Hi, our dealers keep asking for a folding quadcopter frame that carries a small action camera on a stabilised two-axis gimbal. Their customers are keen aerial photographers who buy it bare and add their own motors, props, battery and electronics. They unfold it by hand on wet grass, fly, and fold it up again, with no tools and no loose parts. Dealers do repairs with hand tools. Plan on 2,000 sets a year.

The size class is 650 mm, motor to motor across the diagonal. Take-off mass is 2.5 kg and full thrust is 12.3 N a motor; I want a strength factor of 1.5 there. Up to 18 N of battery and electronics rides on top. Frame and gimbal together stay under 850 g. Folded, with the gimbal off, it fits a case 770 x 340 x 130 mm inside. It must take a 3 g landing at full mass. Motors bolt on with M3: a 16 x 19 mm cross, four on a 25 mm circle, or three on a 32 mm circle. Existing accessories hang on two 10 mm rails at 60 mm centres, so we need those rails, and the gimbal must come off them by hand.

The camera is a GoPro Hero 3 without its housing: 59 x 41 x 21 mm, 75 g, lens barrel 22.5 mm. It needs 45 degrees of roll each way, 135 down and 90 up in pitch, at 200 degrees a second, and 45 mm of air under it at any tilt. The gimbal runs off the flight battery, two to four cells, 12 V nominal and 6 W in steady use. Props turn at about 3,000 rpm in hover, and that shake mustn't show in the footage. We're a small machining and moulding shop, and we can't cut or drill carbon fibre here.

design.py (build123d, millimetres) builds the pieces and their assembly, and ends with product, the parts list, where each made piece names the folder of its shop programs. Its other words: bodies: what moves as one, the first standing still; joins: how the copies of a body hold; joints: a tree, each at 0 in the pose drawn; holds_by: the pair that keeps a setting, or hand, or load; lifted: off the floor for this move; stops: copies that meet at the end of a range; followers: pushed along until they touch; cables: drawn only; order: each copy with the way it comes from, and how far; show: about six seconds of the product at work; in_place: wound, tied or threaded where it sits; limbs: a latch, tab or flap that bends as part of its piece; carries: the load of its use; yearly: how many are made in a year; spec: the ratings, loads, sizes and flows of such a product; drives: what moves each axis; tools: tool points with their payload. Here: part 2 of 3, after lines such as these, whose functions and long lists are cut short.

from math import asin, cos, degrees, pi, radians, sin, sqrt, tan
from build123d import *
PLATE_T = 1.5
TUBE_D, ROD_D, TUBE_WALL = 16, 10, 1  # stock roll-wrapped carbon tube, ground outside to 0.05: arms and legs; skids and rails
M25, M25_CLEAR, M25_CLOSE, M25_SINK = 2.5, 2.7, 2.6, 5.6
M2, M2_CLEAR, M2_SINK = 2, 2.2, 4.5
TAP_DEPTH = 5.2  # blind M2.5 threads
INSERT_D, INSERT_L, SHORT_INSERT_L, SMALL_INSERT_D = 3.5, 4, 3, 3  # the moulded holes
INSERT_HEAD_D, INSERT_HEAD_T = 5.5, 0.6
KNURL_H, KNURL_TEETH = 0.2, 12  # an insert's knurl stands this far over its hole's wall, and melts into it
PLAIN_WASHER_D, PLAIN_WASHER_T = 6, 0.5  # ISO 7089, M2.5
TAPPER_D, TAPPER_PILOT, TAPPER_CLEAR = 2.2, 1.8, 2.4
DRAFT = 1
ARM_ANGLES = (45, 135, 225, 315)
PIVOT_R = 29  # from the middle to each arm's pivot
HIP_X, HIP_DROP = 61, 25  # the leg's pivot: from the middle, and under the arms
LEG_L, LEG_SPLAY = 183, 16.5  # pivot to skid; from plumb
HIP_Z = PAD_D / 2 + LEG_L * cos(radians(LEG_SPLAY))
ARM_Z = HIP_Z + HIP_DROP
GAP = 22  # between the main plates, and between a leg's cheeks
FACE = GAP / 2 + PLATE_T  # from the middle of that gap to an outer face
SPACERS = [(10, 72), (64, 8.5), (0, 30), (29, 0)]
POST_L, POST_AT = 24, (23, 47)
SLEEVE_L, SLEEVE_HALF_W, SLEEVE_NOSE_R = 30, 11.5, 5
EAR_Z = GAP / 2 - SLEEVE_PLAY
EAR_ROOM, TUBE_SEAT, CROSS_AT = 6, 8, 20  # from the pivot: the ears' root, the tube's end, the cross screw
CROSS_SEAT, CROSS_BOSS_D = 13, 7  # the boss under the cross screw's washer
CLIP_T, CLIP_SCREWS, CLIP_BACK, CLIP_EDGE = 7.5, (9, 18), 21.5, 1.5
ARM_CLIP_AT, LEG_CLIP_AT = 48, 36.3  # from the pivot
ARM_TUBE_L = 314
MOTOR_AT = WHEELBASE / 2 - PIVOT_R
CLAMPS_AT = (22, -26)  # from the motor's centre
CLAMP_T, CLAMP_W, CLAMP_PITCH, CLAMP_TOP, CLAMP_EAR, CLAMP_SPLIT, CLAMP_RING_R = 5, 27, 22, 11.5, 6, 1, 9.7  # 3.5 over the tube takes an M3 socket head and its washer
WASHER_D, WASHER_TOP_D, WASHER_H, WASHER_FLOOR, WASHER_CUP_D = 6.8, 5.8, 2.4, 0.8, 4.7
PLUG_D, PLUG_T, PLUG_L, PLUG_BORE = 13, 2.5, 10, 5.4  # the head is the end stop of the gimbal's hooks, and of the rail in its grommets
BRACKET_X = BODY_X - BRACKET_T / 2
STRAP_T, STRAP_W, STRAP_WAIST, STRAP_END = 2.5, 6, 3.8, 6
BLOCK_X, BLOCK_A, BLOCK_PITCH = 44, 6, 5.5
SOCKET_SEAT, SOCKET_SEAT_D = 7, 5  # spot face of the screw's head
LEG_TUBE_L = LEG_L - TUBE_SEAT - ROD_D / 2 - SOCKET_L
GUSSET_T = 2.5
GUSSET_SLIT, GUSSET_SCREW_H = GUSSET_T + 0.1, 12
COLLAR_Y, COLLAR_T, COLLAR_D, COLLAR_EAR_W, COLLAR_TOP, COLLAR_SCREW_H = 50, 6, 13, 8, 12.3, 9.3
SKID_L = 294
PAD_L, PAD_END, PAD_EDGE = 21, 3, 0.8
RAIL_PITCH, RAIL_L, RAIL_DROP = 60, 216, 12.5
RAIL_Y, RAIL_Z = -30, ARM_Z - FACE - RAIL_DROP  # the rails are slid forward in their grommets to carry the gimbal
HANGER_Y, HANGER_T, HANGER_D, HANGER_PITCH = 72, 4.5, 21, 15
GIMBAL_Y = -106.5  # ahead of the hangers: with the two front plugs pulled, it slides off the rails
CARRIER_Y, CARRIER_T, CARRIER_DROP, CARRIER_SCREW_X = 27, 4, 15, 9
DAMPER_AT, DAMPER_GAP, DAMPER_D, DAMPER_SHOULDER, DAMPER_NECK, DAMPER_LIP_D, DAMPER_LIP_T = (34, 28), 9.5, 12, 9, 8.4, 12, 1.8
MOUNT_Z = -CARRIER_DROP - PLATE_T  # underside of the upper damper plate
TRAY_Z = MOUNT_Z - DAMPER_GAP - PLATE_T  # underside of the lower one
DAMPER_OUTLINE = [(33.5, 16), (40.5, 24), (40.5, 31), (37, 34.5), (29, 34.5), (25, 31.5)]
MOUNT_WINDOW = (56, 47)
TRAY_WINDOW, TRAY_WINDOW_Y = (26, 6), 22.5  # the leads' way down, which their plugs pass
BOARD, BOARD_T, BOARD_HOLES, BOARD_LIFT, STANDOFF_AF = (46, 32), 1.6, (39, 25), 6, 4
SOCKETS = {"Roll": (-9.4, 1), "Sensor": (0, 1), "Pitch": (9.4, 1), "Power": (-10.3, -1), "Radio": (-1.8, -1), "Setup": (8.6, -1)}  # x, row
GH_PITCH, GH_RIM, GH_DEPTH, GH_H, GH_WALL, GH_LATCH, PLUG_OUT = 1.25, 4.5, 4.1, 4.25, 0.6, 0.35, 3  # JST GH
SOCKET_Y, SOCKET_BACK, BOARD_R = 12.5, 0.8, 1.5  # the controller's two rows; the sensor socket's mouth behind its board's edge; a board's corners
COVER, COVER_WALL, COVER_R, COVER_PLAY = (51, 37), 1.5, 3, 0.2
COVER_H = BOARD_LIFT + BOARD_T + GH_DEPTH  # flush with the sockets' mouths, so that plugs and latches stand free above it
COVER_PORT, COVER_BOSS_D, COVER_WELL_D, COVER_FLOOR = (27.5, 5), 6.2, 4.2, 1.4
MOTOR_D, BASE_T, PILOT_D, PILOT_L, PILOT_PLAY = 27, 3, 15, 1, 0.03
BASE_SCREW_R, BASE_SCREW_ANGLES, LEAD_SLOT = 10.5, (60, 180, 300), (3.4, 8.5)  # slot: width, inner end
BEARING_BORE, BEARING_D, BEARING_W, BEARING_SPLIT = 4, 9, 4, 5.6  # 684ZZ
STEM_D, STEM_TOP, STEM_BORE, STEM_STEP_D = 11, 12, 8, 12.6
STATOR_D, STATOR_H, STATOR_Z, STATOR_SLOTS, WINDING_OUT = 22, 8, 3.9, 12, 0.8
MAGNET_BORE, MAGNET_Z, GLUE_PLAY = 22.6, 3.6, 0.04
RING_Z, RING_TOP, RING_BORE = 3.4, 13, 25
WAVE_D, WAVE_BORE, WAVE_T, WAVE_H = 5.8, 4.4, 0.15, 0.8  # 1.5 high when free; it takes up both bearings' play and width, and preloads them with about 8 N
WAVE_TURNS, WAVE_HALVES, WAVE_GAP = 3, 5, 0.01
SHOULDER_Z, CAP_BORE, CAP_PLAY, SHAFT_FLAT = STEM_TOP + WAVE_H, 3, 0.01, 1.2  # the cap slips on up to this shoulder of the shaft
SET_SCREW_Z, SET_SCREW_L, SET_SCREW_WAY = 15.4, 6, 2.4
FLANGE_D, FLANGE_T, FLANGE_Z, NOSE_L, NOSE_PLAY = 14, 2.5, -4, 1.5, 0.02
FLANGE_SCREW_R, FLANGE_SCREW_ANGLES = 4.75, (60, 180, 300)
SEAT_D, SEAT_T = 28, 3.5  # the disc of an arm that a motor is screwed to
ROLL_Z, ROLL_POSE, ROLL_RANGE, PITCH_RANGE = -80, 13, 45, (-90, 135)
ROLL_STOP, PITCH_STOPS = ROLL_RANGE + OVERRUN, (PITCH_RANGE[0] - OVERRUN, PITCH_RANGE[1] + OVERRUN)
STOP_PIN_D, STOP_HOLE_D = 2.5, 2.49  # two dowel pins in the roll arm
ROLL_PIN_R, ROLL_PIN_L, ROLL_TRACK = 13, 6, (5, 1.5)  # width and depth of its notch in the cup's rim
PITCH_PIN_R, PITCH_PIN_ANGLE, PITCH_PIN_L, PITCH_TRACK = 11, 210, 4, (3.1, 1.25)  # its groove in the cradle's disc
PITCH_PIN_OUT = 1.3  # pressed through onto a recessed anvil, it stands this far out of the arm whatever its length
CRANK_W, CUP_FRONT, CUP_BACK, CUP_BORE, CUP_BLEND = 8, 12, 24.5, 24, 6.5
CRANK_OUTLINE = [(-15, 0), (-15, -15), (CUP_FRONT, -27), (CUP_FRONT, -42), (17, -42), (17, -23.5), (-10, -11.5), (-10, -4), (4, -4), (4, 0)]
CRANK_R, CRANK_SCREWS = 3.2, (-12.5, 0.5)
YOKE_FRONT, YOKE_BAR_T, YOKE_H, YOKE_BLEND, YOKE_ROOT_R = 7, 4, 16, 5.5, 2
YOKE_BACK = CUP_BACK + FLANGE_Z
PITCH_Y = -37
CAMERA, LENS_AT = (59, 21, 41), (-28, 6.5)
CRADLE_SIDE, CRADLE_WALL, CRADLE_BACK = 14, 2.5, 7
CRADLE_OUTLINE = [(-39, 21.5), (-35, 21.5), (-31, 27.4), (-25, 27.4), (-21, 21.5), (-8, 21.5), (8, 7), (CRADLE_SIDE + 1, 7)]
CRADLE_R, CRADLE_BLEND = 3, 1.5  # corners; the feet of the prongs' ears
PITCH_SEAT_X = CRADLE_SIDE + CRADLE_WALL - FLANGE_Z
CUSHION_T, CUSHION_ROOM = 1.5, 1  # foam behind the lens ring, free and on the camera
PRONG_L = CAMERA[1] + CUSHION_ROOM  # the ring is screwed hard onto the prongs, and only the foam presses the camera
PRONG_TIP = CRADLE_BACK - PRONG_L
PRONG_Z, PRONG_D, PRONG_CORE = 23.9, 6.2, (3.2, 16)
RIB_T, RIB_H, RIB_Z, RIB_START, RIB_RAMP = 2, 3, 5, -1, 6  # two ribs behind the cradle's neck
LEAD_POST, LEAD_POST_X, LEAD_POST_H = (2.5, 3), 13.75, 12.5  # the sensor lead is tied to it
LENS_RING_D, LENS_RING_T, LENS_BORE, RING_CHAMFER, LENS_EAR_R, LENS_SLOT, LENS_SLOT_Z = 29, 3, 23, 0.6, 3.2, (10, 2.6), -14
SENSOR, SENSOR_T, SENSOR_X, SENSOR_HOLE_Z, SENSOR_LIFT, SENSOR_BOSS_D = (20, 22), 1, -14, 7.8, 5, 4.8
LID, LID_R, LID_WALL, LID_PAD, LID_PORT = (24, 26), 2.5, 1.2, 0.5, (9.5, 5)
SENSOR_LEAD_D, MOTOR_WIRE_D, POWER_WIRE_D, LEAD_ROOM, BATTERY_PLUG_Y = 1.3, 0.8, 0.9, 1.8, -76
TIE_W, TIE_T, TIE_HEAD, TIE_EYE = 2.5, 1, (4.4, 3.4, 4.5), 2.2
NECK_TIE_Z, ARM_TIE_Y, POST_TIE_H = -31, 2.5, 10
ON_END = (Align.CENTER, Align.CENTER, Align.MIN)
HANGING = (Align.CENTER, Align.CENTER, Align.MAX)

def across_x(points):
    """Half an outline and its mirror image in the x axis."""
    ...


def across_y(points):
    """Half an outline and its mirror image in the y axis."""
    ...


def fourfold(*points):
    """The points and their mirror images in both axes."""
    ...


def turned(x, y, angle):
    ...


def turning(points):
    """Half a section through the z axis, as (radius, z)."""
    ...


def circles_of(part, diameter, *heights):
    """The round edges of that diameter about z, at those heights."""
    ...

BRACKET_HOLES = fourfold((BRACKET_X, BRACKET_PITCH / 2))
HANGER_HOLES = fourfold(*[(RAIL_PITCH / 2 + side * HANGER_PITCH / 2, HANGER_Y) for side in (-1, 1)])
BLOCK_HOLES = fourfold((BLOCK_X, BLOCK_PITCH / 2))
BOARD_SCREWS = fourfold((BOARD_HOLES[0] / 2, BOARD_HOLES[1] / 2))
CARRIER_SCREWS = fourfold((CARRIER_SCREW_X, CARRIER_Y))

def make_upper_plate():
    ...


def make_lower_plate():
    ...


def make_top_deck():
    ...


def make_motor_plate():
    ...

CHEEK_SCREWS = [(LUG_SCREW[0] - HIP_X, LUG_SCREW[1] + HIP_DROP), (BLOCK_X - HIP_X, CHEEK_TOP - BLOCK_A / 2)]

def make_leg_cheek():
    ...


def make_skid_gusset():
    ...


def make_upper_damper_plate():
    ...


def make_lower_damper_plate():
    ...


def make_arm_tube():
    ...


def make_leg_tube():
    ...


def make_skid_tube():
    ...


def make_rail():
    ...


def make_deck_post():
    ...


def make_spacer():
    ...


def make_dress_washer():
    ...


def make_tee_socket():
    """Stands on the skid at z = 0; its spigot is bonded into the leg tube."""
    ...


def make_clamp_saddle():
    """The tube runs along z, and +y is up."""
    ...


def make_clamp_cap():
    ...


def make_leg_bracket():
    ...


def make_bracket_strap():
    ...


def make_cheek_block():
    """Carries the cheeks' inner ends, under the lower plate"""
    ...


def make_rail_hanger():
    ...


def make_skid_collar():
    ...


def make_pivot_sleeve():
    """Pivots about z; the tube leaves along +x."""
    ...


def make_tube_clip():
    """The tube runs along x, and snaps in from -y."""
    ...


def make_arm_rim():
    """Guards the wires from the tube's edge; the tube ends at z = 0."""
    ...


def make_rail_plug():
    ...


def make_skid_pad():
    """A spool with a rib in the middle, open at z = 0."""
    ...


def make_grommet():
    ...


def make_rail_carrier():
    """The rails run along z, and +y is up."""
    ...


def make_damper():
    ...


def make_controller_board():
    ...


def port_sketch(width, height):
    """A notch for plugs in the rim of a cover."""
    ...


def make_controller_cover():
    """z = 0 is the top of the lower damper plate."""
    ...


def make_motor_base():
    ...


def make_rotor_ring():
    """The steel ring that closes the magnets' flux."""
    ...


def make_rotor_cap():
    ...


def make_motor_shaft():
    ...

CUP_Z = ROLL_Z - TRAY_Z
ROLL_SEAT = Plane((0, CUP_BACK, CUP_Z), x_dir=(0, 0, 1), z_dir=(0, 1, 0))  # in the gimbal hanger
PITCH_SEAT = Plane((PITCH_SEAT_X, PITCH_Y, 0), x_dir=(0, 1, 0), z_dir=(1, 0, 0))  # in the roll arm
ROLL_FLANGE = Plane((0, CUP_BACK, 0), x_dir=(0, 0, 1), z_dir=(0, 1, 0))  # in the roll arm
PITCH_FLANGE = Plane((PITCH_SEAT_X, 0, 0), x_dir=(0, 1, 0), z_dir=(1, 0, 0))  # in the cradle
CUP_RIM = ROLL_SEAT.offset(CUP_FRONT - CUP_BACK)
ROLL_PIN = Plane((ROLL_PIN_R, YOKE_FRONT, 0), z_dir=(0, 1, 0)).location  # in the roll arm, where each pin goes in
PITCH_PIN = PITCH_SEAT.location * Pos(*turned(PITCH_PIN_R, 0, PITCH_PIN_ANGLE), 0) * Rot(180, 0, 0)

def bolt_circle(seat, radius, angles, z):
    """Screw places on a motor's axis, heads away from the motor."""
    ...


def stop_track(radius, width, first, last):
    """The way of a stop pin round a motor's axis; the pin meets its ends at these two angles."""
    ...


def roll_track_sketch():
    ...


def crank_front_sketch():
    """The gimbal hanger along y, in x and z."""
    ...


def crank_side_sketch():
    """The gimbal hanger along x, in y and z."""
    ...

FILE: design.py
def make_gimbal_hanger():
    """Cranked arm from the lower damper plate to the cup of the roll motor."""
    with BuildPart() as hanger:
        with BuildSketch(Plane.XZ):
            add(crank_front_sketch())
        extrude(amount=CUP_BACK + 1, both=True)
        with BuildSketch(Plane.YZ):
            add(crank_side_sketch())
        extrude(amount=SEAT_D, both=True, mode=Mode.INTERSECT)
        with Locations(ROLL_SEAT.offset(-SEAT_T)):
            Cylinder(CUP_BORE / 2, CUP_BACK, align=HANGING, mode=Mode.SUBTRACT)
            Cylinder(PILOT_D / 2, SEAT_T, align=ON_END, mode=Mode.SUBTRACT)
        with Locations(*bolt_circle(ROLL_SEAT, BASE_SCREW_R, BASE_SCREW_ANGLES, -SEAT_T)):
            Cone(M25_CLEAR / 2, M25_SINK / 2, (M25_SINK - M25_CLEAR) / 2, align=HANGING, mode=Mode.SUBTRACT)
            Cylinder(M25_CLEAR / 2, SEAT_T, align=HANGING, mode=Mode.SUBTRACT)
            Cylinder(M25_SINK / 2, CUP_BACK - CUP_FRONT, align=ON_END, mode=Mode.SUBTRACT)
        with Locations(*[(0, y, 0) for y in CRANK_SCREWS]):
            Cylinder(M25 / 2, TAP_DEPTH, align=HANGING, mode=Mode.SUBTRACT)
        with BuildSketch(CUP_RIM):
            add(roll_track_sketch())
        extrude(amount=ROLL_TRACK[1], mode=Mode.SUBTRACT)
    return hanger.part


def yoke_side_sketch():
    """The roll arm along x, in y and z."""
    with BuildSketch() as side:
        with Locations((PITCH_Y, 0)):
            Circle(SEAT_D / 2)
            Rectangle(YOKE_FRONT + YOKE_BAR_T - PITCH_Y, YOKE_H, align=(Align.MIN, Align.CENTER))
        fillet([v for v in side.vertices() if PITCH_Y < v.X < 0], YOKE_BLEND)
    return side.sketch


def make_roll_arm():
    """From the roll motor's flange, round the camera, to the seat of the pitch motor."""
    inner = PITCH_SEAT_X - SEAT_T
    with BuildPart() as arm:
        with BuildSketch(Plane.YZ.offset(inner)):
            add(yoke_side_sketch())
        extrude(amount=SEAT_T)
        with BuildSketch(Plane.XZ.offset(-YOKE_FRONT)):
            Circle(YOKE_H / 2)
            Rectangle(inner, YOKE_H, align=(Align.MIN, Align.CENTER))
        extrude(amount=-YOKE_BAR_T)
        fillet([e for e in arm.edges().filter_by(Axis.Z) if abs(e.center().X - inner) + abs(e.center().Y - YOKE_FRONT) < 0.01], YOKE_ROOT_R)
        with Locations(ROLL_FLANGE.offset(FLANGE_Z)):
            Cylinder(FLANGE_D / 2, YOKE_BACK - YOKE_FRONT, align=HANGING)
            Hole(BEARING_BORE / 2)
        with Locations(*bolt_circle(ROLL_FLANGE, FLANGE_SCREW_R, FLANGE_SCREW_ANGLES, YOKE_FRONT - CUP_BACK)):
            CounterSinkHole(M2_CLEAR / 2, M2_SINK / 2, YOKE_BACK - YOKE_FRONT, 90)
        with Locations(PITCH_SEAT):
            Hole(PILOT_D / 2)
        with Locations(*bolt_circle(PITCH_SEAT, BASE_SCREW_R, BASE_SCREW_ANGLES, -SEAT_T)):
            CounterSinkHole(M25_CLEAR / 2, M25_SINK / 2, SEAT_T, 90)
        with Locations(ROLL_PIN, PITCH_PIN):
            Cylinder(STOP_HOLE_D / 2, YOKE_BAR_T, align=ON_END, mode=Mode.SUBTRACT)
    return arm.part


CRADLE_REAR = CRADLE_BACK + CRADLE_WALL
DISC_FACE = [(CRADLE_SIDE + 0.25, -SEAT_D / 2 - 1), (CRADLE_SIDE, CRADLE_BACK), (CRADLE_SIDE, CRADLE_REAR), (CRADLE_SIDE + 0.1, SEAT_D / 2 + 1)]  # drafted both ways
PRONGS = [(LENS_AT[0], side * PRONG_Z) for side in (1, -1)]
SENSOR_HOLES = [(0, side * SENSOR_HOLE_Z) for side in (1, -1)]


def cradle_back_sketch():
    """The cradle's back plate, in x and z."""
    with BuildSketch() as back:
        Polygon(*across_x(CRADLE_OUTLINE), align=None)
        feet = [CRADLE_OUTLINE[k][0] for k in (1, 4)]
        corners = [v for v in back.vertices() if v.X < CRADLE_SIDE and round(v.X) not in feet]
        fillet([v for v in back.vertices() if round(v.X) in feet], CRADLE_BLEND)
        fillet([v for v in back.vertices() if v in corners], CRADLE_R)
    return back.sketch


def make_cradle():
    """The pitch axis is x; the camera looks along -y, its back on the plate and its side on the disc."""
    core_d, core_l = PRONG_CORE
    with BuildPart() as cradle:
        with BuildSketch():
            Polygon(*DISC_FACE, (CRADLE_SIDE + CRADLE_WALL, SEAT_D / 2 + 1), (CRADLE_SIDE + CRADLE_WALL, -SEAT_D / 2 - 1), align=None)
        extrude(amount=SEAT_D, both=True)
        with Locations(PITCH_FLANGE):
            Cylinder(SEAT_D / 2, SEAT_D, mode=Mode.INTERSECT)
        with BuildSketch(Plane.XZ.offset(-CRADLE_BACK)):
            add(cradle_back_sketch())
        extrude(amount=-CRADLE_WALL)
        with BuildSketch(Plane.XY.offset(RIB_Z), Plane.XY.offset(-RIB_Z)):
            with Locations((0, CRADLE_REAR)):
                Polygon((RIB_START, 0), (CRADLE_SIDE + 1, 0), (CRADLE_SIDE + 1, RIB_H), (RIB_START + RIB_RAMP, RIB_H), align=None)
        extrude(amount=RIB_T / 2, both=True)
        with BuildSketch(Plane.XZ.offset(-CRADLE_REAR)):
            with Locations((LEAD_POST_X, 0)):
                Rectangle(*LEAD_POST)
        extrude(amount=-LEAD_POST_H, taper=DRAFT)
        for x, z in PRONGS:
            with Locations(Plane((x, CRADLE_BACK, z), z_dir=(0, -1, 0))):
                Cone(PRONG_D / 2, PRONG_D / 2 - 0.25, PRONG_L, align=ON_END)
            with Locations(Plane((x, PRONG_TIP, z), z_dir=(0, -1, 0))):
                Cylinder(SMALL_INSERT_D / 2, SHORT_INSERT_L + 2, align=HANGING, mode=Mode.SUBTRACT)
            with Locations(Plane((x, CRADLE_REAR, z), z_dir=(0, -1, 0))):
                Cone(core_d / 2, core_d / 2 - 0.25, core_l, align=ON_END, mode=Mode.SUBTRACT)
        with Locations(*[Plane((SENSOR_X + x, CRADLE_REAR, z), z_dir=(0, 1, 0)) for x, z in SENSOR_HOLES]):
            Cone(SENSOR_BOSS_D / 2 + 0.1, SENSOR_BOSS_D / 2, SENSOR_LIFT, align=ON_END)
            Hole(TAPPER_PILOT / 2)
        with Locations(PITCH_FLANGE):
            Hole(BEARING_BORE / 2)
        with Locations(*bolt_circle(PITCH_FLANGE, FLANGE_SCREW_R, FLANGE_SCREW_ANGLES, FLANGE_Z - CRADLE_WALL)):
            CounterSinkHole(M2_CLEAR / 2, M2_SINK / 2, CRADLE_WALL, 90)
        with BuildSketch(PITCH_FLANGE.offset(FLANGE_Z)):
            add(stop_track(PITCH_PIN_R, PITCH_TRACK[0], PITCH_PIN_ANGLE - PITCH_STOPS[1], PITCH_PIN_ANGLE - PITCH_STOPS[0]))
        extrude(amount=-PITCH_TRACK[1], mode=Mode.SUBTRACT)
    return cradle.part


def make_lens_ring():
    """Goes over the lens barrel and holds the camera against the cradle; y is up, from the pitch axis."""
    big, small = LENS_RING_D / 2, LENS_EAR_R
    with BuildPart() as ring:
        with BuildSketch():
            with Locations((0, LENS_AT[1])):
                Circle(big)
            for _, z in PRONGS:
                lean = (big - small) / (z - LENS_AT[1])
                flank = [(r * sqrt(1 - lean**2), y + r * lean) for r, y in ((big, LENS_AT[1]), (small, z))]
                Polygon(*across_y(flank), align=None)
                with Locations((0, z)):
                    Circle(small)
            with Locations((0, LENS_SLOT_Z)):
                SlotOverall(*LENS_SLOT, rotation=90, mode=Mode.SUBTRACT)
        extrude(amount=LENS_RING_T)
        with Locations((0, LENS_AT[1])):
            Hole(LENS_BORE / 2)
        front = ring.faces().sort_by(Axis.Z)[-1]
        chamfer(front.outer_wire().edges() + circles_of(ring, LENS_BORE, LENS_RING_T), RING_CHAMFER)
        with Locations(*[(0, z) for _, z in PRONGS]):
            Hole(M2_CLEAR / 2)
    return ring.part


def make_lens_cushion():
    """Self-adhesive foam, on the lens ring's back"""
    with BuildPart() as cushion:
        Cylinder(LENS_RING_D / 2, CUSHION_T, align=ON_END)
        Hole(LENS_BORE / 2)
    return cushion.part


def make_sensor_board():
    with BuildPart() as board:
        with BuildSketch():
            RectangleRounded(*SENSOR, BOARD_R)
        extrude(amount=SENSOR_T)
        with Locations(*SENSOR_HOLES):
            Hole(TAPPER_CLEAR / 2)
    return board.part


LID_CEILING = SENSOR_LIFT + SENSOR_T + LID_PAD


def make_sensor_lid():
    """z = 0 is the cradle's rear face."""
    with BuildPart() as lid:
        with BuildSketch(Plane.XY.offset(COVER_PLAY)):
            RectangleRounded(*LID, LID_R)
        extrude(amount=LID_CEILING + LID_WALL - COVER_PLAY, taper=DRAFT)
        fillet(lid.edges().group_by(Axis.Z)[-1], 1)
        with BuildSketch(Plane.XY.offset(COVER_PLAY)):
            RectangleRounded(LID[0] - 2 * LID_WALL, LID[1] - 2 * LID_WALL, LID_R - LID_WALL)
        extrude(amount=LID_CEILING - COVER_PLAY, taper=DRAFT, mode=Mode.SUBTRACT)
        fillet([e for e in lid.edges(Select.LAST) if abs(e.center().Z - LID_CEILING) < 0.01], 0.4 * LID_WALL)
        with Locations(*[(x, y, LID_CEILING) for x, y in SENSOR_HOLES]):
            Cylinder(SENSOR_BOSS_D / 2, LID_PAD, align=HANGING)
            Hole(TAPPER_CLEAR / 2)
        with BuildSketch(Plane.YZ.offset((LID[0] - LID_WALL) / 2)):
            add(port_sketch(*LID_PORT))
        extrude(amount=LID_WALL, both=True, mode=Mode.SUBTRACT)
    return lid.part


# ================================================================ bought parts
def make_cap_screw(d, length):
    """ISO 4762."""
    head_d, key = {M25: (4.5, 2), M2: (3.8, 1.5)}[d]
    with BuildPart() as screw:
        Cylinder(head_d / 2, d, align=ON_END)
        chamfer(circles_of(screw, head_d, d), 0.2)
        Cylinder(d / 2, length, align=HANGING)
        with BuildSketch(Plane.XY.offset(d)):
            RegularPolygon(key / 2, 6, major_radius=False)
        extrude(amount=-0.55 * d, mode=Mode.SUBTRACT)
    return screw.part


def make_sunk_screw(d, length):
    """ISO 10642."""
    head_d, key = {M25: (M25_SINK, 1.5), M2: (M2_SINK, 1.3)}[d]
    with BuildPart() as screw:
        Cone(d / 2, head_d / 2, (head_d - d) / 2, align=HANGING)
        Cylinder(d / 2, length, align=HANGING)
        with BuildSketch():
            RegularPolygon(key / 2, 6, major_radius=False)
        extrude(amount=-0.44 * d, mode=Mode.SUBTRACT)
    return screw.part


def make_button_screw(length):
    """ISO 7380, M2.5."""
    with BuildPart() as screw:
        revolve(turning([(0, -length), (M25 / 2, -length), (M25 / 2, 0), (2.35, 0), (2.35, 0.2), (2.15, 0.55), (0.95, 1.4), (0, 1.4)]), Axis.Z)
        with BuildSketch(Plane.XY.offset(1.4)):
            RegularPolygon(0.75, 6, major_radius=False)
        extrude(amount=-0.9, mode=Mode.SUBTRACT)
    return screw.part


def make_tapping_screw(length):
    with BuildPart() as screw:
        revolve(turning([(0, -length), (0.2, -length), (TAPPER_D / 2, 1.8 - length), (TAPPER_D / 2, 0), (2.1, 0), (2.1, 1.05), (1.4, 1.8), (0, 1.8)]), Axis.Z)
        with Locations((0, 0, 1.8)):
            with PolarLocations(0, 2, angular_range=180):
                Box(2.2, 0.5, 1, align=HANGING, mode=Mode.SUBTRACT)
    return screw.part


def bush(outside, bore, z0, z1):
    with BuildPart() as piece:
        revolve(turning([(bore / 2, z0), (outside / 2, z0), (outside / 2, z1), (bore / 2, z1)]), Axis.Z)
    return piece.part


def make_insert(d, length):
    """Heat-set, with a plain pilot below the knurl."""
    body = {M25: INSERT_D, M2: SMALL_INSERT_D}[d]
    with BuildPart() as insert:
        add(bush(body, d, -length, 0))
        with BuildSketch():
            with PolarLocations(body / 2, KNURL_TEETH):
                RegularPolygon(KNURL_H, 3)
        extrude(amount=-0.75 * length)
    return insert.part


def make_headed_insert():
    with BuildPart() as insert:
        add(make_insert(M25, SHORT_INSERT_L))
        add(bush(INSERT_HEAD_D, M25, -INSERT_HEAD_T, 0))
    return insert.part


def make_plain_washer():
    return bush(PLAIN_WASHER_D, M25_CLEAR, 0, PLAIN_WASHER_T)


def make_set_screw():
    """ISO 4026, M2."""
    with BuildPart() as screw:
        Cylinder(M2 / 2, SET_SCREW_L, align=HANGING)
        chamfer(circles_of(screw, M2, -SET_SCREW_L), 0.24)
        with BuildSketch():
            RegularPolygon(0.45, 6, major_radius=False)
        extrude(amount=-1.5, mode=Mode.SUBTRACT)
    return screw.part


def make_stop_pin(length):
    """ISO 2338."""
    with BuildPart() as pin:
        Cylinder(STOP_PIN_D / 2, length, align=ON_END)
        chamfer(circles_of(pin, STOP_PIN_D, 0, length), 0.25)
    return pin.part


def make_board_standoff():
    with BuildPart() as standoff:
        with BuildSketch():
            RegularPolygon(STANDOFF_AF / 2, 6, major_radius=False)
        extrude(amount=BOARD_LIFT)
        Hole(M2 / 2)
    return standoff.part


def make_wave_washer():
    """Coiled from flat wire, crest on crest, at its working height."""
    rise = (WAVE_H + WAVE_GAP) / WAVE_TURNS
    levels = [k // WAVE_HALVES * rise + k % 2 * (rise - WAVE_T - WAVE_GAP) for k in range(WAVE_TURNS * WAVE_HALVES)]  # troughs and crests in turn
    way = [((180 * k + a) * 2 / WAVE_HALVES, start + (end - start) * sin(radians(a / 2)) ** 2)
           for k, (start, end) in enumerate(zip(levels, levels[1:])) for a in range(0, 180, 20)]
    rims = [Edge.make_spline([(*turned(d / 2, 0, angle), z) for angle, z in way]) for d in (WAVE_BORE, WAVE_D)]
    with BuildPart() as washer:
        extrude(Face.make_surface_from_curves(*rims), amount=WAVE_T, dir=(0, 0, 1))
    return washer.part


def make_bearing_inner():
    return bush(BEARING_SPLIT, BEARING_BORE, 0, BEARING_W)


def make_bearing_outer():
    with BuildPart() as ring:
        add(bush(BEARING_D, BEARING_SPLIT + 0.1, 0.3, BEARING_W - 0.3))
        add(bush(BEARING_D, STEM_BORE - 0.2, 0, BEARING_W))
    return ring.part


def make_stator():
    """Laminated core with twelve wound teeth."""
    with BuildPart() as stator:
        add(bush(STEM_D + 2.6, STEM_D, STATOR_Z, STATOR_Z + STATOR_H))
        add(bush(STATOR_D, STATOR_D - 1.6, STATOR_Z, STATOR_Z + STATOR_H))
        with Locations((0, 0, STATOR_Z + STATOR_H / 2)):
            with PolarLocations(STATOR_D / 2 - 2.5, STATOR_SLOTS):
                Box(3.7, 3, STATOR_H + 2 * WINDING_OUT)
            with PolarLocations(STATOR_D / 2, STATOR_SLOTS, 180 / STATOR_SLOTS):
                Box(2.4, 1.2, STATOR_H, mode=Mode.SUBTRACT)
    return stator.part


def make_magnet_ring():
    return bush(RING_BORE - GLUE_PLAY, MAGNET_BORE, MAGNET_Z, MAGNET_Z + STATOR_H)


def socket_width(poles):
    return (poles - 1) * GH_PITCH + GH_RIM


def make_lead_socket(poles):
    """Its keyed mouth is at y = 0 and faces +y; for side entry it lies on z = 0, for top entry it stands on its back."""
    with BuildPart() as socket:
        Box(socket_width(poles), GH_DEPTH, GH_H, align=(Align.CENTER, Align.MAX, Align.MIN))
        with Locations((0, 0, GH_WALL)):
            add(plug_nose(poles), mode=Mode.SUBTRACT)
    return socket.part


def plug_nose(poles):
    """With its key."""
    key_h = GH_H - 2 * GH_WALL
    with BuildPart() as nose:
        Box(socket_width(poles) - 3 * GH_WALL, GH_DEPTH - 1, key_h - GH_WALL, align=(Align.CENTER, Align.MAX, Align.MIN))
        with BuildSketch(Plane.YZ):
            Polygon((0, 0), (0, key_h), (-1, key_h), (-1, key_h + GH_LATCH), (-2.4, key_h), (1 - GH_DEPTH, key_h), (1 - GH_DEPTH, 0), align=None)
        extrude(amount=GH_PITCH / 2, both=True)
    return nose.part


def make_lead_plug(poles):
    with BuildPart() as plug:
        with Locations((0, 0, GH_WALL)):
            add(plug_nose(poles))
            Box(socket_width(poles) - 2 * GH_WALL, PLUG_OUT, GH_H - 2 * GH_WALL, align=(Align.CENTER, Align.MIN, Align.MIN))
    return plug.part


def make_cable_tie(width, height):
    """Drawn tight round a bar and the leads on it; the head is on the +y side."""
    with BuildPart() as tie:
        with BuildSketch():
            RectangleRounded(width + 2 * TIE_T, height + 2 * TIE_T, TIE_T)
            Rectangle(width, height, mode=Mode.SUBTRACT)
        extrude(amount=TIE_W / 2, both=True)
        with Locations((0, (height + TIE_T) / 2, 0)):
            Box(*TIE_HEAD, align=(Align.CENTER, Align.MIN, Align.CENTER))
        with Locations((0, height / 2 + TIE_T, 0)):
            Box(TIE_EYE, TIE_HEAD[1], TIE_W, align=(Align.CENTER, Align.MIN, Align.CENTER), mode=Mode.SUBTRACT)
    return tie.part


def make_battery_plug():
    """JST RCY, two poles; the lead leaves at y = 0."""
    with BuildPart() as plug:
        Box(5.2, 9, 2.8, align=(Align.CENTER, Align.MIN, Align.MIN))
        Box(4.4, 15, 2.4, align=(Align.CENTER, Align.MIN, Align.MIN))
    return plug.part


# ================================================================ where the copies stand
FLIP = Rot(180, 0, 0)
ALONG_X, ALONG_Y = Rot(0, 90, 0), Rot(-90, 0, 0)  # turn a piece's z that way
UPRIGHT = Rot(90, 0, 0)  # turns a piece's y up
MID = Pos(0, 0, ARM_Z)
SIDES = [Rot(0, 0, 0), Rot(0, 0, 180)]

ARMS = [MID * Rot(0, 0, a) * Pos(PIVOT_R, 0, 0) for a in ARM_ANGLES]  # x along the tube, z along the pivot
HIPS = [side * Pos(HIP_X, 0, HIP_Z) * UPRIGHT for side in SIDES]  # x outward, y up
LEGS = [hip * Rot(0, 0, LEG_SPLAY - 90) for hip in HIPS]  # x along the tube, z along the pivot
SKIDS = [leg * Pos(LEG_L, 0, 0) * Rot(0, 0, 90) for leg in LEGS]  # y up the leg, z along the skid
GIMBAL = Pos(0, GIMBAL_Y, RAIL_Z)
TRAY = GIMBAL * Pos(0, 0, TRAY_Z)
ROLL = GIMBAL * Pos(0, 0, ROLL_Z) * Rot(0, ROLL_POSE, 0)
PITCH = ROLL * Pos(0, PITCH_Y, 0)
MOTORS = [TRAY * ROLL_SEAT.location, ROLL * PITCH_SEAT.location]
ROTORS = [ROLL * ROLL_FLANGE.location, PITCH * PITCH_FLANGE.location]
CONTROLLER = TRAY * Pos(0, 0, PLATE_T + BOARD_LIFT)
SENSOR_LID = PITCH * Pos(SENSOR_X, CRADLE_REAR, 0) * ALONG_Y
SENSOR_BOARD = SENSOR_LID * Pos(0, 0, SENSOR_LIFT + SENSOR_T) * FLIP


def both_faces(frames, points, half):
    """Places at these points of each frame, one above and one below, each facing outward."""
    return [f * Pos(x, y, side * half) * (FLIP if side < 0 else Pos()) for f in frames for x, y in points for side in (1, -1)]


ARM_CLIPS = [arm * Pos(ARM_CLIP_AT, 0, 0) * Rot(180 * (k % 2), 0, 0) for k, arm in enumerate(ARMS)]
LEG_CLIPS = [leg * Pos(LEG_CLIP_AT, 0, 0) * FLIP for leg in LEGS]
CLIP_POINTS = [(0, t) for t in CLIP_SCREWS]
MOUNTS = [arm * Pos(MOTOR_AT, 0, 0) for arm in ARMS]
CLAMPS = [mount * Pos(x - CLAMP_T / 2, 0, 0) * Plane.YZ.location for mount in MOUNTS for x in CLAMPS_AT]
ORANGE, BLUE = CLAMPS[:2] + CLAMPS[6:], CLAMPS[2:6]
WASHERS = [mount * Pos(x, y, CLAMP_TOP + PLATE_T) for mount in MOUNTS for x, y in across_x([(x, CLAMP_PITCH / 2) for x in CLAMPS_AT])]
RAILS = [Pos(x, RAIL_Y, RAIL_Z) * UPRIGHT for x in (RAIL_PITCH / 2, -RAIL_PITCH / 2)]
GROMMETS = [rail * Pos(0, 0, RAIL_Y + z) for z in (HANGER_Y, -HANGER_Y) for rail in RAILS]
LEAD_SOCKETS = {name: CONTROLLER * Pos(x, row * SOCKET_Y, BOARD_T + GH_DEPTH) * Rot(0, 0, 90 - 90 * row) * UPRIGHT * Pos(0, 0, -GH_H / 2) for name, (x, row) in SOCKETS.items()}
SENSOR_SOCKET = SENSOR_BOARD * Pos(SENSOR[0] / 2 - SOCKET_BACK, 0, SENSOR_T) * Rot(0, 0, -90)
STRIP_W = DAMPER_OUTLINE[0][0] - MOUNT_WINDOW[0] / 2  # beside the upper damper plate's window
STRIP_X = -(MOUNT_WINDOW[0] + STRIP_W) / 2
NECK_BACK = CRANK_OUTLINE[4][0]

POST_W, POST_T = (size - 2 * POST_TIE_H * tan(radians(DRAFT)) for size in LEAD_POST)  # under its tie

PLACES = {
    "Lower plate": [MID * Pos(0, 0, -FACE)],
    "Upper plate": [MID * Pos(0, 0, GAP / 2)],
    "Spacer": [MID * Pos(x, y, -GAP / 2) for x, y in fourfold(*SPACERS)],
    "Spacer screw": both_faces([MID], fourfold(*SPACERS), FACE),
    "Deck post": [MID * Pos(x, y, FACE) for x, y in fourfold(POST_AT)],
    "Post screw": both_faces([MID * Pos(0, 0, FACE + POST_L / 2)], fourfold(POST_AT), POST_L / 2 + PLATE_T),
    "Top deck": [MID * Pos(0, 0, FACE + POST_L)],
    "Arm clip": ARM_CLIPS,
    "Leg clip": LEG_CLIPS,
    "Clip insert": both_faces(ARM_CLIPS + LEG_CLIPS, CLIP_POINTS, GAP / 2),
    "Clip screw": both_faces(ARM_CLIPS + LEG_CLIPS, CLIP_POINTS, FACE),
    "Arm sleeve": ARMS,
    "Leg sleeve": LEGS,
    "Pivot insert": both_faces(ARMS + LEGS, [(0, 0)], EAR_Z),
    "Pivot screw": both_faces(ARMS + LEGS, [(0, 0)], FACE),
    "Cross insert": [f * Pos(CROSS_AT, SLEEVE_HALF_W, 0) * ALONG_Y for f in ARMS + LEGS],
    "Cross washer": [f * Pos(CROSS_AT, -CROSS_SEAT, 0) * UPRIGHT for f in ARMS + LEGS],
    "Cross screw": [f * Pos(CROSS_AT, -CROSS_SEAT - PLAIN_WASHER_T, 0) * UPRIGHT for f in ARMS + LEGS],
    "Arm tube": [arm * Pos(TUBE_SEAT, 0, 0) for arm in ARMS],
    "Arm rim": [arm * Pos(TUBE_SEAT + ARM_TUBE_L, 0, 0) * ALONG_X for arm in ARMS],
    "Orange saddle": ORANGE,
    "Blue saddle": BLUE,
    "Orange cap": ORANGE,
    "Blue cap": BLUE,
    "Motor plate": [mount * Pos(0, 0, CLAMP_TOP) for mount in MOUNTS],
    "Silver washer": WASHERS[0:4] + WASHERS[8:12],
    "Blue washer": WASHERS[4:8] + WASHERS[12:16],
    "Clamp screw": [washer * Pos(0, 0, WASHER_FLOOR) for washer in WASHERS],
    "Leg bracket": [side * MID * Pos(BRACKET_X, 0, 0) for side in SIDES],
    "Bracket screw": [MID * Pos(x, y, -FACE) * FLIP for x, y in BRACKET_HOLES],
    "Bracket strap": [side * MID * Pos(BRACKET_X, 0, FACE) * Rot(0, 0, 90) for side in SIDES],
    "Strap screw": [MID * Pos(x, y, FACE + STRAP_T) for x, y in BRACKET_HOLES],
    "Cheek block": [side * MID * Pos(BLOCK_X, 0, -FACE - BLOCK_A / 2) for side in SIDES],
    "Block screw": [MID * Pos(x, y, -GAP / 2) for x, y in BLOCK_HOLES],
    "Leg cheek": [hip * Pos(0, 0, z) for hip in HIPS for z in (GAP / 2, -FACE)],
    "Cheek screw": both_faces(HIPS, CHEEK_SCREWS, FACE),
    "Leg tube": [leg * Pos(TUBE_SEAT, 0, 0) for leg in LEGS],
    "Tee socket": [skid * Pos(0, ROD_D / 2, 0) * ALONG_Y for skid in SKIDS],
    "Socket screw": [skid * Pos(SOCKET_SEAT, GUSSET_SCREW_H, 0) * ALONG_X for skid in SKIDS],
    "Skid gusset": [skid * Pos(-GUSSET_T / 2, 0, 0) * ALONG_X for skid in SKIDS],
    "Skid collar": [skid * Pos(0, 0, z - COLLAR_T / 2) for skid in SKIDS for z in (COLLAR_Y, -COLLAR_Y)],
    "Collar screw": [skid * Pos(COLLAR_EAR_W / 2, COLLAR_SCREW_H, z) * ALONG_X for skid in SKIDS for z in (COLLAR_Y, -COLLAR_Y)],
    "Skid tube": [skid * Pos(0, 0, SKID_L / 2) * ALONG_X for skid in SKIDS],
    "Skid pad": both_faces(SKIDS, [(0, 0)], SKID_L / 2 - PAD_L + PAD_END),
    "Rail": [rail * Pos(0, 0, RAIL_L / 2) * ALONG_X for rail in RAILS],
    "Rail plug": both_faces(RAILS, [(0, 0)], RAIL_L / 2),
    "Grommet": GROMMETS,
    "Rail hanger": [grommet * Pos(0, 0, -HANGER_T / 2) for grommet in GROMMETS],
    "Hanger screw": [MID * Pos(x, y, -GAP / 2) for x, y in HANGER_HOLES],
    "Rail carrier": [GIMBAL * Pos(0, y, 0) * UPRIGHT for y in (-CARRIER_Y, CARRIER_Y)],
    "Carrier screw": [GIMBAL * Pos(x, y, MOUNT_Z) * FLIP for x, y in CARRIER_SCREWS],
    "Upper damper plate": [GIMBAL * Pos(0, 0, MOUNT_Z)],
    "Damper": [GIMBAL * Pos(x, y, MOUNT_Z - DAMPER_GAP / 2) for x, y in fourfold(DAMPER_AT)],
    "Lower damper plate": [TRAY],
    "Board standoff": [TRAY * Pos(x, y, PLATE_T) for x, y in BOARD_SCREWS],
    "Standoff screw": [TRAY * Pos(x, y, 0) * FLIP for x, y in BOARD_SCREWS],
    "Controller board": [CONTROLLER],
    "Controller cover": [TRAY * Pos(0, 0, PLATE_T)],
    "Cover screw": [CONTROLLER * Pos(x, y, BOARD_T + COVER_FLOOR) for x, y in BOARD_SCREWS],
    "Power socket": [LEAD_SOCKETS["Power"]],
    "Power plug": [LEAD_SOCKETS["Power"]],
    "Motor socket": [LEAD_SOCKETS["Roll"], LEAD_SOCKETS["Pitch"]],
    "Motor plug": [LEAD_SOCKETS["Roll"], LEAD_SOCKETS["Pitch"]],
    "Signal socket": [LEAD_SOCKETS["Sensor"], LEAD_SOCKETS["Radio"]],
    "Setup socket": [LEAD_SOCKETS["Setup"]],
    "Sensor socket": [SENSOR_SOCKET],
    "Signal plug": [LEAD_SOCKETS["Sensor"], SENSOR_SOCKET],
    "Battery plug": [MID * Pos(0, BATTERY_PLUG_Y, -GAP / 2)],
    "Power tie": [GIMBAL * Pos(STRIP_X, 0, MOUNT_Z + (PLATE_T + LEAD_ROOM) / 2) * UPRIGHT],
    "Hanger tie": [TRAY * Pos(0, (CUP_FRONT + NECK_BACK + LEAD_ROOM) / 2, NECK_TIE_Z) * Rot(0, 0, 90)],
    "Roll arm tie": [ROLL * Pos(PITCH_SEAT_X - SEAT_T / 2, ARM_TIE_Y, LEAD_ROOM / 2) * ALONG_Y],
    "Cradle tie": [PITCH * Pos(LEAD_POST_X, CRADLE_REAR + POST_TIE_H, -SENSOR_LEAD_D / 2) * UPRIGHT],
    "Gimbal hanger": [TRAY],
    "Crank screw": [TRAY * Pos(0, y, PLATE_T) for y in CRANK_SCREWS],
    "Motor base": MOTORS,
    "Base screw": [m * p for m in MOTORS for p in bolt_circle(Plane.XY, BASE_SCREW_R, BASE_SCREW_ANGLES, -SEAT_T)],
    "Stator": MOTORS,
    "Bearing outer": [m * Pos(0, 0, z) for m in MOTORS for z in (-PILOT_L, STEM_TOP - BEARING_W)],
    "Bearing inner": [m * Pos(0, 0, z) for m in MOTORS for z in (-PILOT_L, STEM_TOP - BEARING_W)],
    "Motor shaft": ROTORS,
    "Wave washer": [rotor * Pos(0, 0, STEM_TOP) for rotor in ROTORS],
    "Rotor cap": ROTORS,
    "Set screw": [rotor * Pos(SHAFT_FLAT + SET_SCREW_L, 0, SET_SCREW_Z) * ALONG_X for rotor in ROTORS],
    "Rotor ring": ROTORS,
    "Magnet ring": ROTORS,
    "Roll arm": [ROLL],
    "Roll stop pin": [ROLL * ROLL_PIN],
    "Pitch stop pin": [ROLL * PITCH_PIN * Pos(0, 0, SEAT_T + PITCH_PIN_OUT - PITCH_PIN_L)],
    "Roll arm screw": [ROLL * p for p in bolt_circle(ROLL_FLANGE, FLANGE_SCREW_R, FLANGE_SCREW_ANGLES, YOKE_FRONT - CUP_BACK)],
    "Cradle": [PITCH],
    "Cradle screw": [PITCH * p for p in bolt_circle(PITCH_FLANGE, FLANGE_SCREW_R, FLANGE_SCREW_ANGLES, FLANGE_Z - CRADLE_WALL)],
    "Cradle insert": [PITCH * Pos(x, PRONG_TIP, z) * UPRIGHT for x, z in PRONGS],
    "Lens ring": [PITCH * Pos(LENS_AT[0], PRONG_TIP, 0) * UPRIGHT],
    "Lens cushion": [PITCH * Pos(LENS_AT[0], PRONG_TIP, LENS_AT[1]) * ALONG_Y],
    "Lens ring screw": [PITCH * Pos(x, PRONG_TIP - LENS_RING_T, z) * UPRIGHT for x, z in PRONGS],
    "Sensor board": [SENSOR_BOARD],
    "Sensor lid": [SENSOR_LID],
    "Lid screw": [SENSOR_LID * Pos(x, y, LID_CEILING + LID_WALL) for x, y in SENSOR_HOLES],
}


def copies(name, piece):
    return [place * piece for place in PLACES[name]]


if __name__ == "__main__":
    sleeve, clip, saddle, cap, washer = make_pivot_sleeve(), make_tube_clip(), make_clamp_saddle(), make_clamp_cap(), make_dress_washer()
    m25x6, m25x8, insert = make_cap_screw(M25, 6), make_cap_screw(M25, 8), make_insert(M25, INSERT_L)
    assembly = Compound(children=[
        *copies("Lower plate", make_lower_plate()),  # Lower plate
        *copies("Upper plate", make_upper_plate()),  # Upper plate
        *copies("Spacer", make_spacer()),  # Spacer
        *copies("Spacer screw", m25x6),  # Spacer screw
        *copies("Deck post", make_deck_post()),  # Deck post
        *copies("Post screw", m25x6),  # Post screw
        *copies("Top deck", make_top_deck()),  # Top deck
        *copies("Arm clip", clip),  # Arm clip
        *copies("Leg clip", clip),  # Leg clip
        *copies("Clip insert", insert),  # Clip insert
        *copies("Clip screw", m25x6),  # Clip screw
        *copies("Arm sleeve", sleeve),  # Arm sleeve
        *copies("Leg sleeve", sleeve),  # Leg sleeve
        *copies("Pivot insert", insert),  # Pivot insert
        *copies("Pivot screw", m25x6),  # Pivot screw
        *copies("Cross insert", make_headed_insert()),  # Cross insert
        *copies("Cross washer", make_plain_washer()),  # Cross washer
        *copies("Cross screw", make_cap_screw(M25, 25)),  # Cross screw
        *copies("Arm tube", make_arm_tube()),  # Arm tube
        *copies("Arm rim", make_arm_rim()),  # Arm rim
        *copies("Orange saddle", saddle),  # Orange saddle
        *copies("Blue saddle", saddle),  # Blue saddle
        *copies("Orange cap", cap),  # Orange cap
        *copies("Blue cap", cap),  # Blue cap
        *copies("Motor plate", make_motor_plate()),  # Motor plate
        *copies("Silver washer", washer),  # Silver washer
        *copies("Blue washer", washer),  # Blue washer
        *copies("Clamp screw", make_cap_screw(M25, 20)),  # Clamp screw
        *copies("Leg bracket", make_leg_bracket()),  # Leg bracket
        *copies("Bracket screw", m25x6),  # Bracket screw
        *copies("Bracket strap", make_bracket_strap()),  # Bracket strap
        *copies("Strap screw", m25x8),  # Strap screw
        *copies("Cheek block", make_cheek_block()),  # Cheek block
        *copies("Block screw", m25x6),  # Block screw
        *copies("Leg cheek", make_leg_cheek()),  # Leg cheek
        *copies("Cheek screw", m25x6),  # Cheek screw
        *copies("Leg tube", make_leg_tube()),  # Leg tube
        *copies("Tee socket", make_tee_socket()),  # Tee socket
        *copies("Socket screw", make_cap_screw(M25, 12)),  # Socket screw
        *copies("Skid gusset", make_skid_gusset()),  # Skid gusset
        *copies("Skid collar", make_skid_collar()),  # Skid collar
        *copies("Collar screw", m25x8),  # Collar screw
        *copies("Skid tube", make_skid_tube()),  # Skid tube
        *copies("Skid pad", make_skid_pad()),  # Skid pad
        *copies("Rail", make_rail()),  # Rail
        *copies("Rail plug", make_rail_plug()),  # Rail plug
        *copies("Grommet", make_grommet()),  # Grommet
        *copies("Rail hanger", make_rail_hanger()),  # Rail hanger
        *copies("Hanger screw", m25x6),  # Hanger screw
        *copies("Rail carrier", make_rail_carrier()),  # Rail carrier
        *copies("Carrier screw", make_tapping_screw(6.5)),  # Carrier screw
        *copies("Upper damper plate", make_upper_damper_plate()),  # Upper damper plate
        *copies("Damper", make_damper()),  # Damper
        *copies("Lower damper plate", make_lower_damper_plate()),  # Lower damper plate
        *copies("Board standoff", make_board_standoff()),  # Board standoff
        *copies("Standoff screw", make_cap_screw(M2, 4)),  # Standoff screw
        *copies("Controller board", make_controller_board()),  # Controller board
        *copies("Controller cover", make_controller_cover()),  # Controller cover
        *copies("Cover screw", make_cap_screw(M2, 6)),  # Cover screw
        *copies("Power socket", make_lead_socket(2)),  # Power socket
        *copies("Power plug", make_lead_plug(2)),  # Power plug
        *copies("Motor socket", make_lead_socket(3)),  # Motor socket
        *copies("Motor plug", make_lead_plug(3)),  # Motor plug
        *copies("Signal socket", make_lead_socket(4)),  # Signal socket
        *copies("Setup socket", make_lead_socket(5)),  # Setup socket
        *copies("Sensor socket", make_lead_socket(4)),  # Sensor socket
        *copies("Signal plug", make_lead_plug(4)),  # Signal plug
        *copies("Battery plug", make_battery_plug()),  # Battery plug
        *copies("Power tie", make_cable_tie(STRIP_W, PLATE_T + LEAD_ROOM)),  # Power tie
        *copies("Hanger tie", make_cable_tie(NECK_BACK - CUP_FRONT + LEAD_ROOM, CRANK_W)),  # Hanger tie
        *copies("Roll arm tie", make_cable_tie(SEAT_T, YOKE_H + LEAD_ROOM)),  # Roll arm tie
        *copies("Cradle tie", make_cable_tie(POST_W, POST_T + SENSOR_LEAD_D)),  # Cradle tie
        *copies("Gimbal hanger", make_gimbal_hanger()),  # Gimbal hanger
        *copies("Crank screw", make_button_screw(5)),  # Crank screw
        *copies("Motor base", make_motor_base()),  # Motor base
        *copies("Base screw", make_sunk_screw(M25, 6)),  # Base screw
        *copies("Stator", make_stator()),  # Stator
        *copies("Bearing outer", make_bearing_outer()),  # Bearing outer
        *copies("Bearing inner", make_bearing_inner()),  # Bearing inner
        *copies("Motor shaft", make_motor_shaft()),  # Motor shaft
        *copies("Wave washer", make_wave_washer()),  # Wave washer
        *copies("Rotor cap", make_rotor_cap()),  # Rotor cap
        *copies("Set screw", make_set_screw()),  # Set screw
        *copies("Rotor ring", make_rotor_ring()),  # Rotor ring
        *copies("Magnet ring", make_magnet_ring()),  # Magnet ring
        *copies("Roll arm", make_roll_arm()),  # Roll arm
        *copies("Roll stop pin", make_stop_pin(ROLL_PIN_L)),  # Roll stop pin
        *copies("Pitch stop pin", make_stop_pin(PITCH_PIN_L)),  # Pitch stop pin
        *copies("Roll arm screw", make_sunk_screw(M2, 16)),  # Roll arm screw
        *copies("Cradle", make_cradle()),  # Cradle
        *copies("Cradle screw", make_sunk_screw(M2, 5)),  # Cradle screw
        *copies("Cradle insert", make_insert(M2, SHORT_INSERT_L)),  # Cradle insert
        *copies("Lens ring", make_lens_ring()),  # Lens ring
        *copies("Lens cushion", make_lens_cushion()),  # Lens cushion
        *copies("Lens ring screw", make_cap_screw(M2, 6)),  # Lens ring screw
        *copies("Sensor board", make_sensor_board()),  # Sensor board
        *copies("Sensor lid", make_sensor_lid()),  # Sensor lid
        *copies("Lid screw", make_tapping_screw(9.5)),  # Lid screw
    ])


# ================================================================ the product
def point(frame, *xyz):
    return [round(v, 3) for v in (frame * Pos(*xyz)).position]


def heading(frame, *xyz):
    return [round(v, 5) for v in ((frame * Pos(*xyz)).position - frame.position).normalized()]


def named(name, *numbers):
    """Those copies of a piece, or all of them."""
    return [f"{name}-{n}" for n in numbers or range(1, len(PLACES[name]) + 1)]


def share(k, count):
    """The numbers of the k-th set of count copies."""
    return range((k - 1) * count + 1, k * count + 1)


def put(name, *numbers, way=(0, 0, 1), travel=25):
    """Steps that bring copies in along a direction of their own."""
    steps = {}
    for copy in named(name, *numbers):
        steps.setdefault(tuple(heading(PLACES[name][int(copy.rpartition("-")[2]) - 1], *way)), []).append(copy)
    return [{"put": some, "from": list(direction), "travel": travel} for direction, some in steps.items()]


def group(name, steps):
    return {"group": name, "steps": steps}


def fit(name, direction, travel):
    return {"put": [f"@{name}"], "from": direction, "travel": travel}


def pairs(first, second, how):
    """Joins that share the first copies out evenly among the second."""
    return [[a, second[k * len(second) // len(first)], how] for k, a in enumerate(first)]


UP, DOWN, OUT = (0, 0, 1), (0, 0, -1), (1, 0, 0)
SLEEVES, CLIPS = named("Arm sleeve") + named("Leg sleeve"), named("Arm clip") + named("Leg clip")
TUBES = named("Arm tube") + named("Leg tube")
CONTROLLER_SOCKETS = [copy for use in ("Power", "Motor", "Signal", "Setup") for copy in named(f"{use} socket")]
ARM_CLAMPS = {1: ("Orange", 1, 2), 2: ("Blue", 1, 2), 3: ("Blue", 3, 4), 4: ("Orange", 3, 4)}
ARM_WASHERS = {k: ("Silver washer" if k % 2 else "Blue washer", *share((k + 1) // 2, 4)) for k in ARM_CLAMPS}
FOLDS = ["rear right arm", "rear left arm", "front left arm", "front right arm", "right leg", "left leg"]


def root_copies(k):
    return [SLEEVES[k - 1], TUBES[k - 1], f"Cross insert-{k}", f"Cross washer-{k}", f"Cross screw-{k}", *named("Pivot insert", *share(k, 2)), *named("Pivot screw", *share(k, 2))]


def arm_copies(k):
    colour, *clamps = ARM_CLAMPS[k]
    return [*root_copies(k), f"Arm rim-{k}", f"Motor plate-{k}", *named(f"{colour} saddle", *clamps), *named(f"{colour} cap", *clamps),
            *named(*ARM_WASHERS[k]), *named("Clamp screw", *share(k, 4))]


def leg_copies(k):
    return [*root_copies(k + 4), *[f"{name}-{k}" for name in ("Tee socket", "Socket screw", "Skid gusset", "Skid tube")],
            *[copy for name in ("Skid collar", "Collar screw", "Skid pad") for copy in named(name, *share(k, 2))]]


def rotor_copies(k):
    return [*[f"{name}-{k}" for name in ("Motor shaft", "Wave washer", "Rotor cap", "Set screw", "Rotor ring", "Magnet ring")], *named("Bearing inner", *share(k, 2))]


def root_steps(k, tube_name, number, frame, length):
    """Sleeve, tube and clip of an arm or leg."""
    return [{"put": [SLEEVES[k - 1]]}, *put("Pivot insert", *share(k, 2)), *put("Cross insert", k), *put(tube_name, number, way=OUT, travel=40),
            *put("Cross washer", k), *put("Cross screw", k, travel=30),
            group(f"clip {k}", [{"put": [CLIPS[k - 1]]}, *put("Clip insert", *share(k, 4))]), fit(f"clip {k}", heading(frame, *OUT), length)]


def root_screws(k, side):
    """The pivot screw and the two clip screws of an arm or leg that come from that side."""
    facing = lambda name, count: [n for n in share(k, count) if Vector(*heading(PLACES[name][n - 1], *UP)).dot(Vector(*side)) > 0]
    return [*put("Pivot screw", *facing("Pivot screw", 2)), *put("Clip screw", *facing("Clip screw", 4))]


def arm_steps(k):
    colour, *clamps = ARM_CLAMPS[k]
    return [*root_steps(k, "Arm tube", k, ARMS[k - 1], ARM_TUBE_L), *put(f"{colour} saddle", *clamps, way=(0, 1, 0)), *put("Motor plate", k),
            *put(f"{colour} cap", *clamps, way=(0, -1, 0)), *put(*ARM_WASHERS[k]), *put("Clamp screw", *share(k, 4)), *put("Arm rim", k)]


def leg_steps(k):
    near, far = share(k, 2)
    return [*root_steps(k + 4, "Leg tube", k, LEGS[k - 1], LEG_TUBE_L), *put("Tee socket", k, way=DOWN), *put("Skid gusset", k, way=(0, -1, 0)), *put("Socket screw", k),
            *put("Skid collar", near), *put("Skid collar", far, way=DOWN), *put("Skid tube", k, way=OUT, travel=SKID_L), *put("Collar screw", near, far),
            *put("Skid pad", near, far)]


def motor_steps(k):
    front, rear = share(k, 2)
    outward, inward = heading(MOTORS[k - 1], *UP), heading(MOTORS[k - 1], *DOWN)
    return [{"put": [f"Motor base-{k}"]}, {"put": [f"Bearing outer-{front}", f"Bearing inner-{front}"], "from": inward, "travel": 15},
            {"put": [f"Bearing outer-{rear}", f"Bearing inner-{rear}"], "from": outward, "travel": 15}, *put("Stator", k), *put("Motor shaft", k, way=DOWN, travel=30),
            *put("Wave washer", k), group(f"bell {k}", [{"put": [f"Rotor ring-{k}"]}, *put("Magnet ring", k), *put("Rotor cap", k)]), fit(f"bell {k}", outward, 25),
            *put("Set screw", k)]


def lead(d, colours, *stations):
    """Wires that run side by side through the stations: body, frame, place, direction."""
    wires = [{"d": d, "finish": f"{colour} rubber", "through": []} for colour in colours]
    spread, beside, before = 0.52 * d / sin(radians(180 / len(wires))) if len(wires) > 1 else 0, Vector(1, 0, 0), Vector(UP)
    for body, frame, at, way in stations:
        ahead = Vector(*heading(frame, *way))
        beside, before = beside - (before + ahead) * beside.dot(ahead) / (1 + before.dot(ahead)), ahead  # the bundle bends without twisting
        across = Plane(point(frame, *at), x_dir=beside, z_dir=ahead).location
        for k, wire in enumerate(wires):
            wire["through"].append([body, point(across, *turned(spread, 0, 360 * k / len(wires)), 0), heading(frame, *way)])
    return wires


def at_plug(socket, way):
    """Where a lead leaves its plug (1) or comes to it (-1)."""
    return socket, (0, PLUG_OUT, GH_H / 2), (0, way, 0)


def down_the_hanger(name, x):
    """From a plug of the controller, through the lower damper plate, and down the back of the hanger through its tie."""
    plug_x, y, tied = SOCKETS[name][0], TRAY_WINDOW_Y - 1.5, NECK_BACK + LEAD_ROOM / 2
    return [("frame", *at_plug(LEAD_SOCKETS[name], 1)), *[("frame", TRAY, at, way) for at, way in [
        ((plug_x, (SOCKET_Y + y) / 2, PLUG_TOP + (y - SOCKET_Y) / 2), (0, 1, 0)), ((plug_x, y, PLUG_TOP), DOWN), ((plug_x, y, 0), DOWN), ((0.85 * plug_x, 16, -4.9), (0, -1, 0)),
        ((x, 0, -4.9), (0, -1, 0)), ((x, -4.6, -9.2), (0, -0.1, -1)), ((x, -1, -14.5), (0, 9, -4)), ((x, 15, -21.3), (0, 9, -4)),
        ((x, tied, -26), DOWN), ((x, tied, NECK_TIE_Z - TIE_W / 2), DOWN)]]]


def roll_bight(lift, x):
    """From the hanger's tie to the roll arm's: 50 long, of which the roll takes 43 at most."""
    cup, tied = TRAY * Pos(0, 0, CUP_Z), (YOKE_H + LEAD_ROOM) / 2
    return [("frame", cup, (5.5 + lift, 18, 16 + lift / 2), OUT), ("frame", cup, (15, 18.5, 20 + lift), (1, 0, 0.4)), ("roll link", ROLL, (19.5 + lift, 17, 23 + lift), (0.5, -0.2, -1)),
            ("roll link", ROLL, (x + 0.5, 13, 14), (-0.1, -0.6, -0.8)), *[("roll link", ROLL, (x, ARM_TIE_Y + y, tied), (0, -1, 0)) for y in (TIE_W / 2, -TIE_W / 2)]]


def pitch_bight():
    """From the roll arm's tie to the cradle's, between the camera's side and the arm: 70 long, of which the pitch takes 63 at most."""
    x, tied = CRADLE_SIDE + 1.5, (LEAD_POST_X + 0.5, CRADLE_REAR + POST_TIE_H, -(POST_T + SENSOR_LEAD_D) / 2)
    return [("roll link", ROLL, (x + 1, -3, 8.5), (-0.4, -0.8, -0.35)), ("roll link", ROLL, (x, -6.5, 2), (0, 0.1, -1)), ("roll link", ROLL, (x, -3, -18), (0, 0.1, -1)),
            ("roll link", ROLL, (x, -7.5, -23.5), (0, -1, 0)), ("cradle", PITCH, (x - 0.5, 25.5, -8), (0, 0.4, 1)), ("cradle", PITCH, tied, (0, -1, 0)),
            ("cradle", PITCH, (11.5, 14.4, -2), (-1, -0.9, 0))]


def catch_cord():
    """A slack loop, knotted on the front rail carrier: through the lower damper plate's free slot, round the gimbal hanger, and back round the upper plate's edge."""
    return [("frame", GIMBAL, at, way) for at, way in [
        ((0, -25, -10.3), (0, 1, 0)), ((-1.5, -21.2, -15.5), DOWN), ((-4.5, -21.5, -26.7), DOWN), ((-6, -11.5, -35.5), (0, 1, 0)),
        ((-2.5, -8, -35.5), OUT), ((2.5, -8, -35.5), OUT), ((6, -11.5, -35.5), (0, -1, 0)), ((5, -22.5, -26.7), UP),
        ((3, -28, -21.3), (0, -1, 0)), ((1, -33.8, -15.7), UP), ((0, -29, -10.3), (0, 1, 0)), ((0, -25, -10.3), (0, 1, 0))]]


def plug_cord(rail):
    """Knotted outside both plugs of a rail; its slack lies in waves inside, and lets the front plug hang beside the gimbal's hooks."""
    knot, inside = RAIL_L / 2 + PLUG_T, RAIL_L / 2 - PLUG_L - 1
    return [("frame", rail, (x, 0, z), UP) for x, z in [(0, -knot), (0, -inside), *[(3 * (-1) ** k, 12 * k) for k in range(-7, 8)], (0, inside), (0, knot)]]


PLUG_TOP, TIED_Z = PLATE_T + COVER_H + PLUG_OUT, MOUNT_Z + PLATE_T + LEAD_ROOM / 2
AT_WINDING = [((LEAD_SLOT[1] + 3.5, 0, BASE_T / 2), (-1, 0, 0)), ((LEAD_SLOT[1] + 0.7, 0, STATOR_Z - WINDING_OUT), (-0.6, 0, 1))]
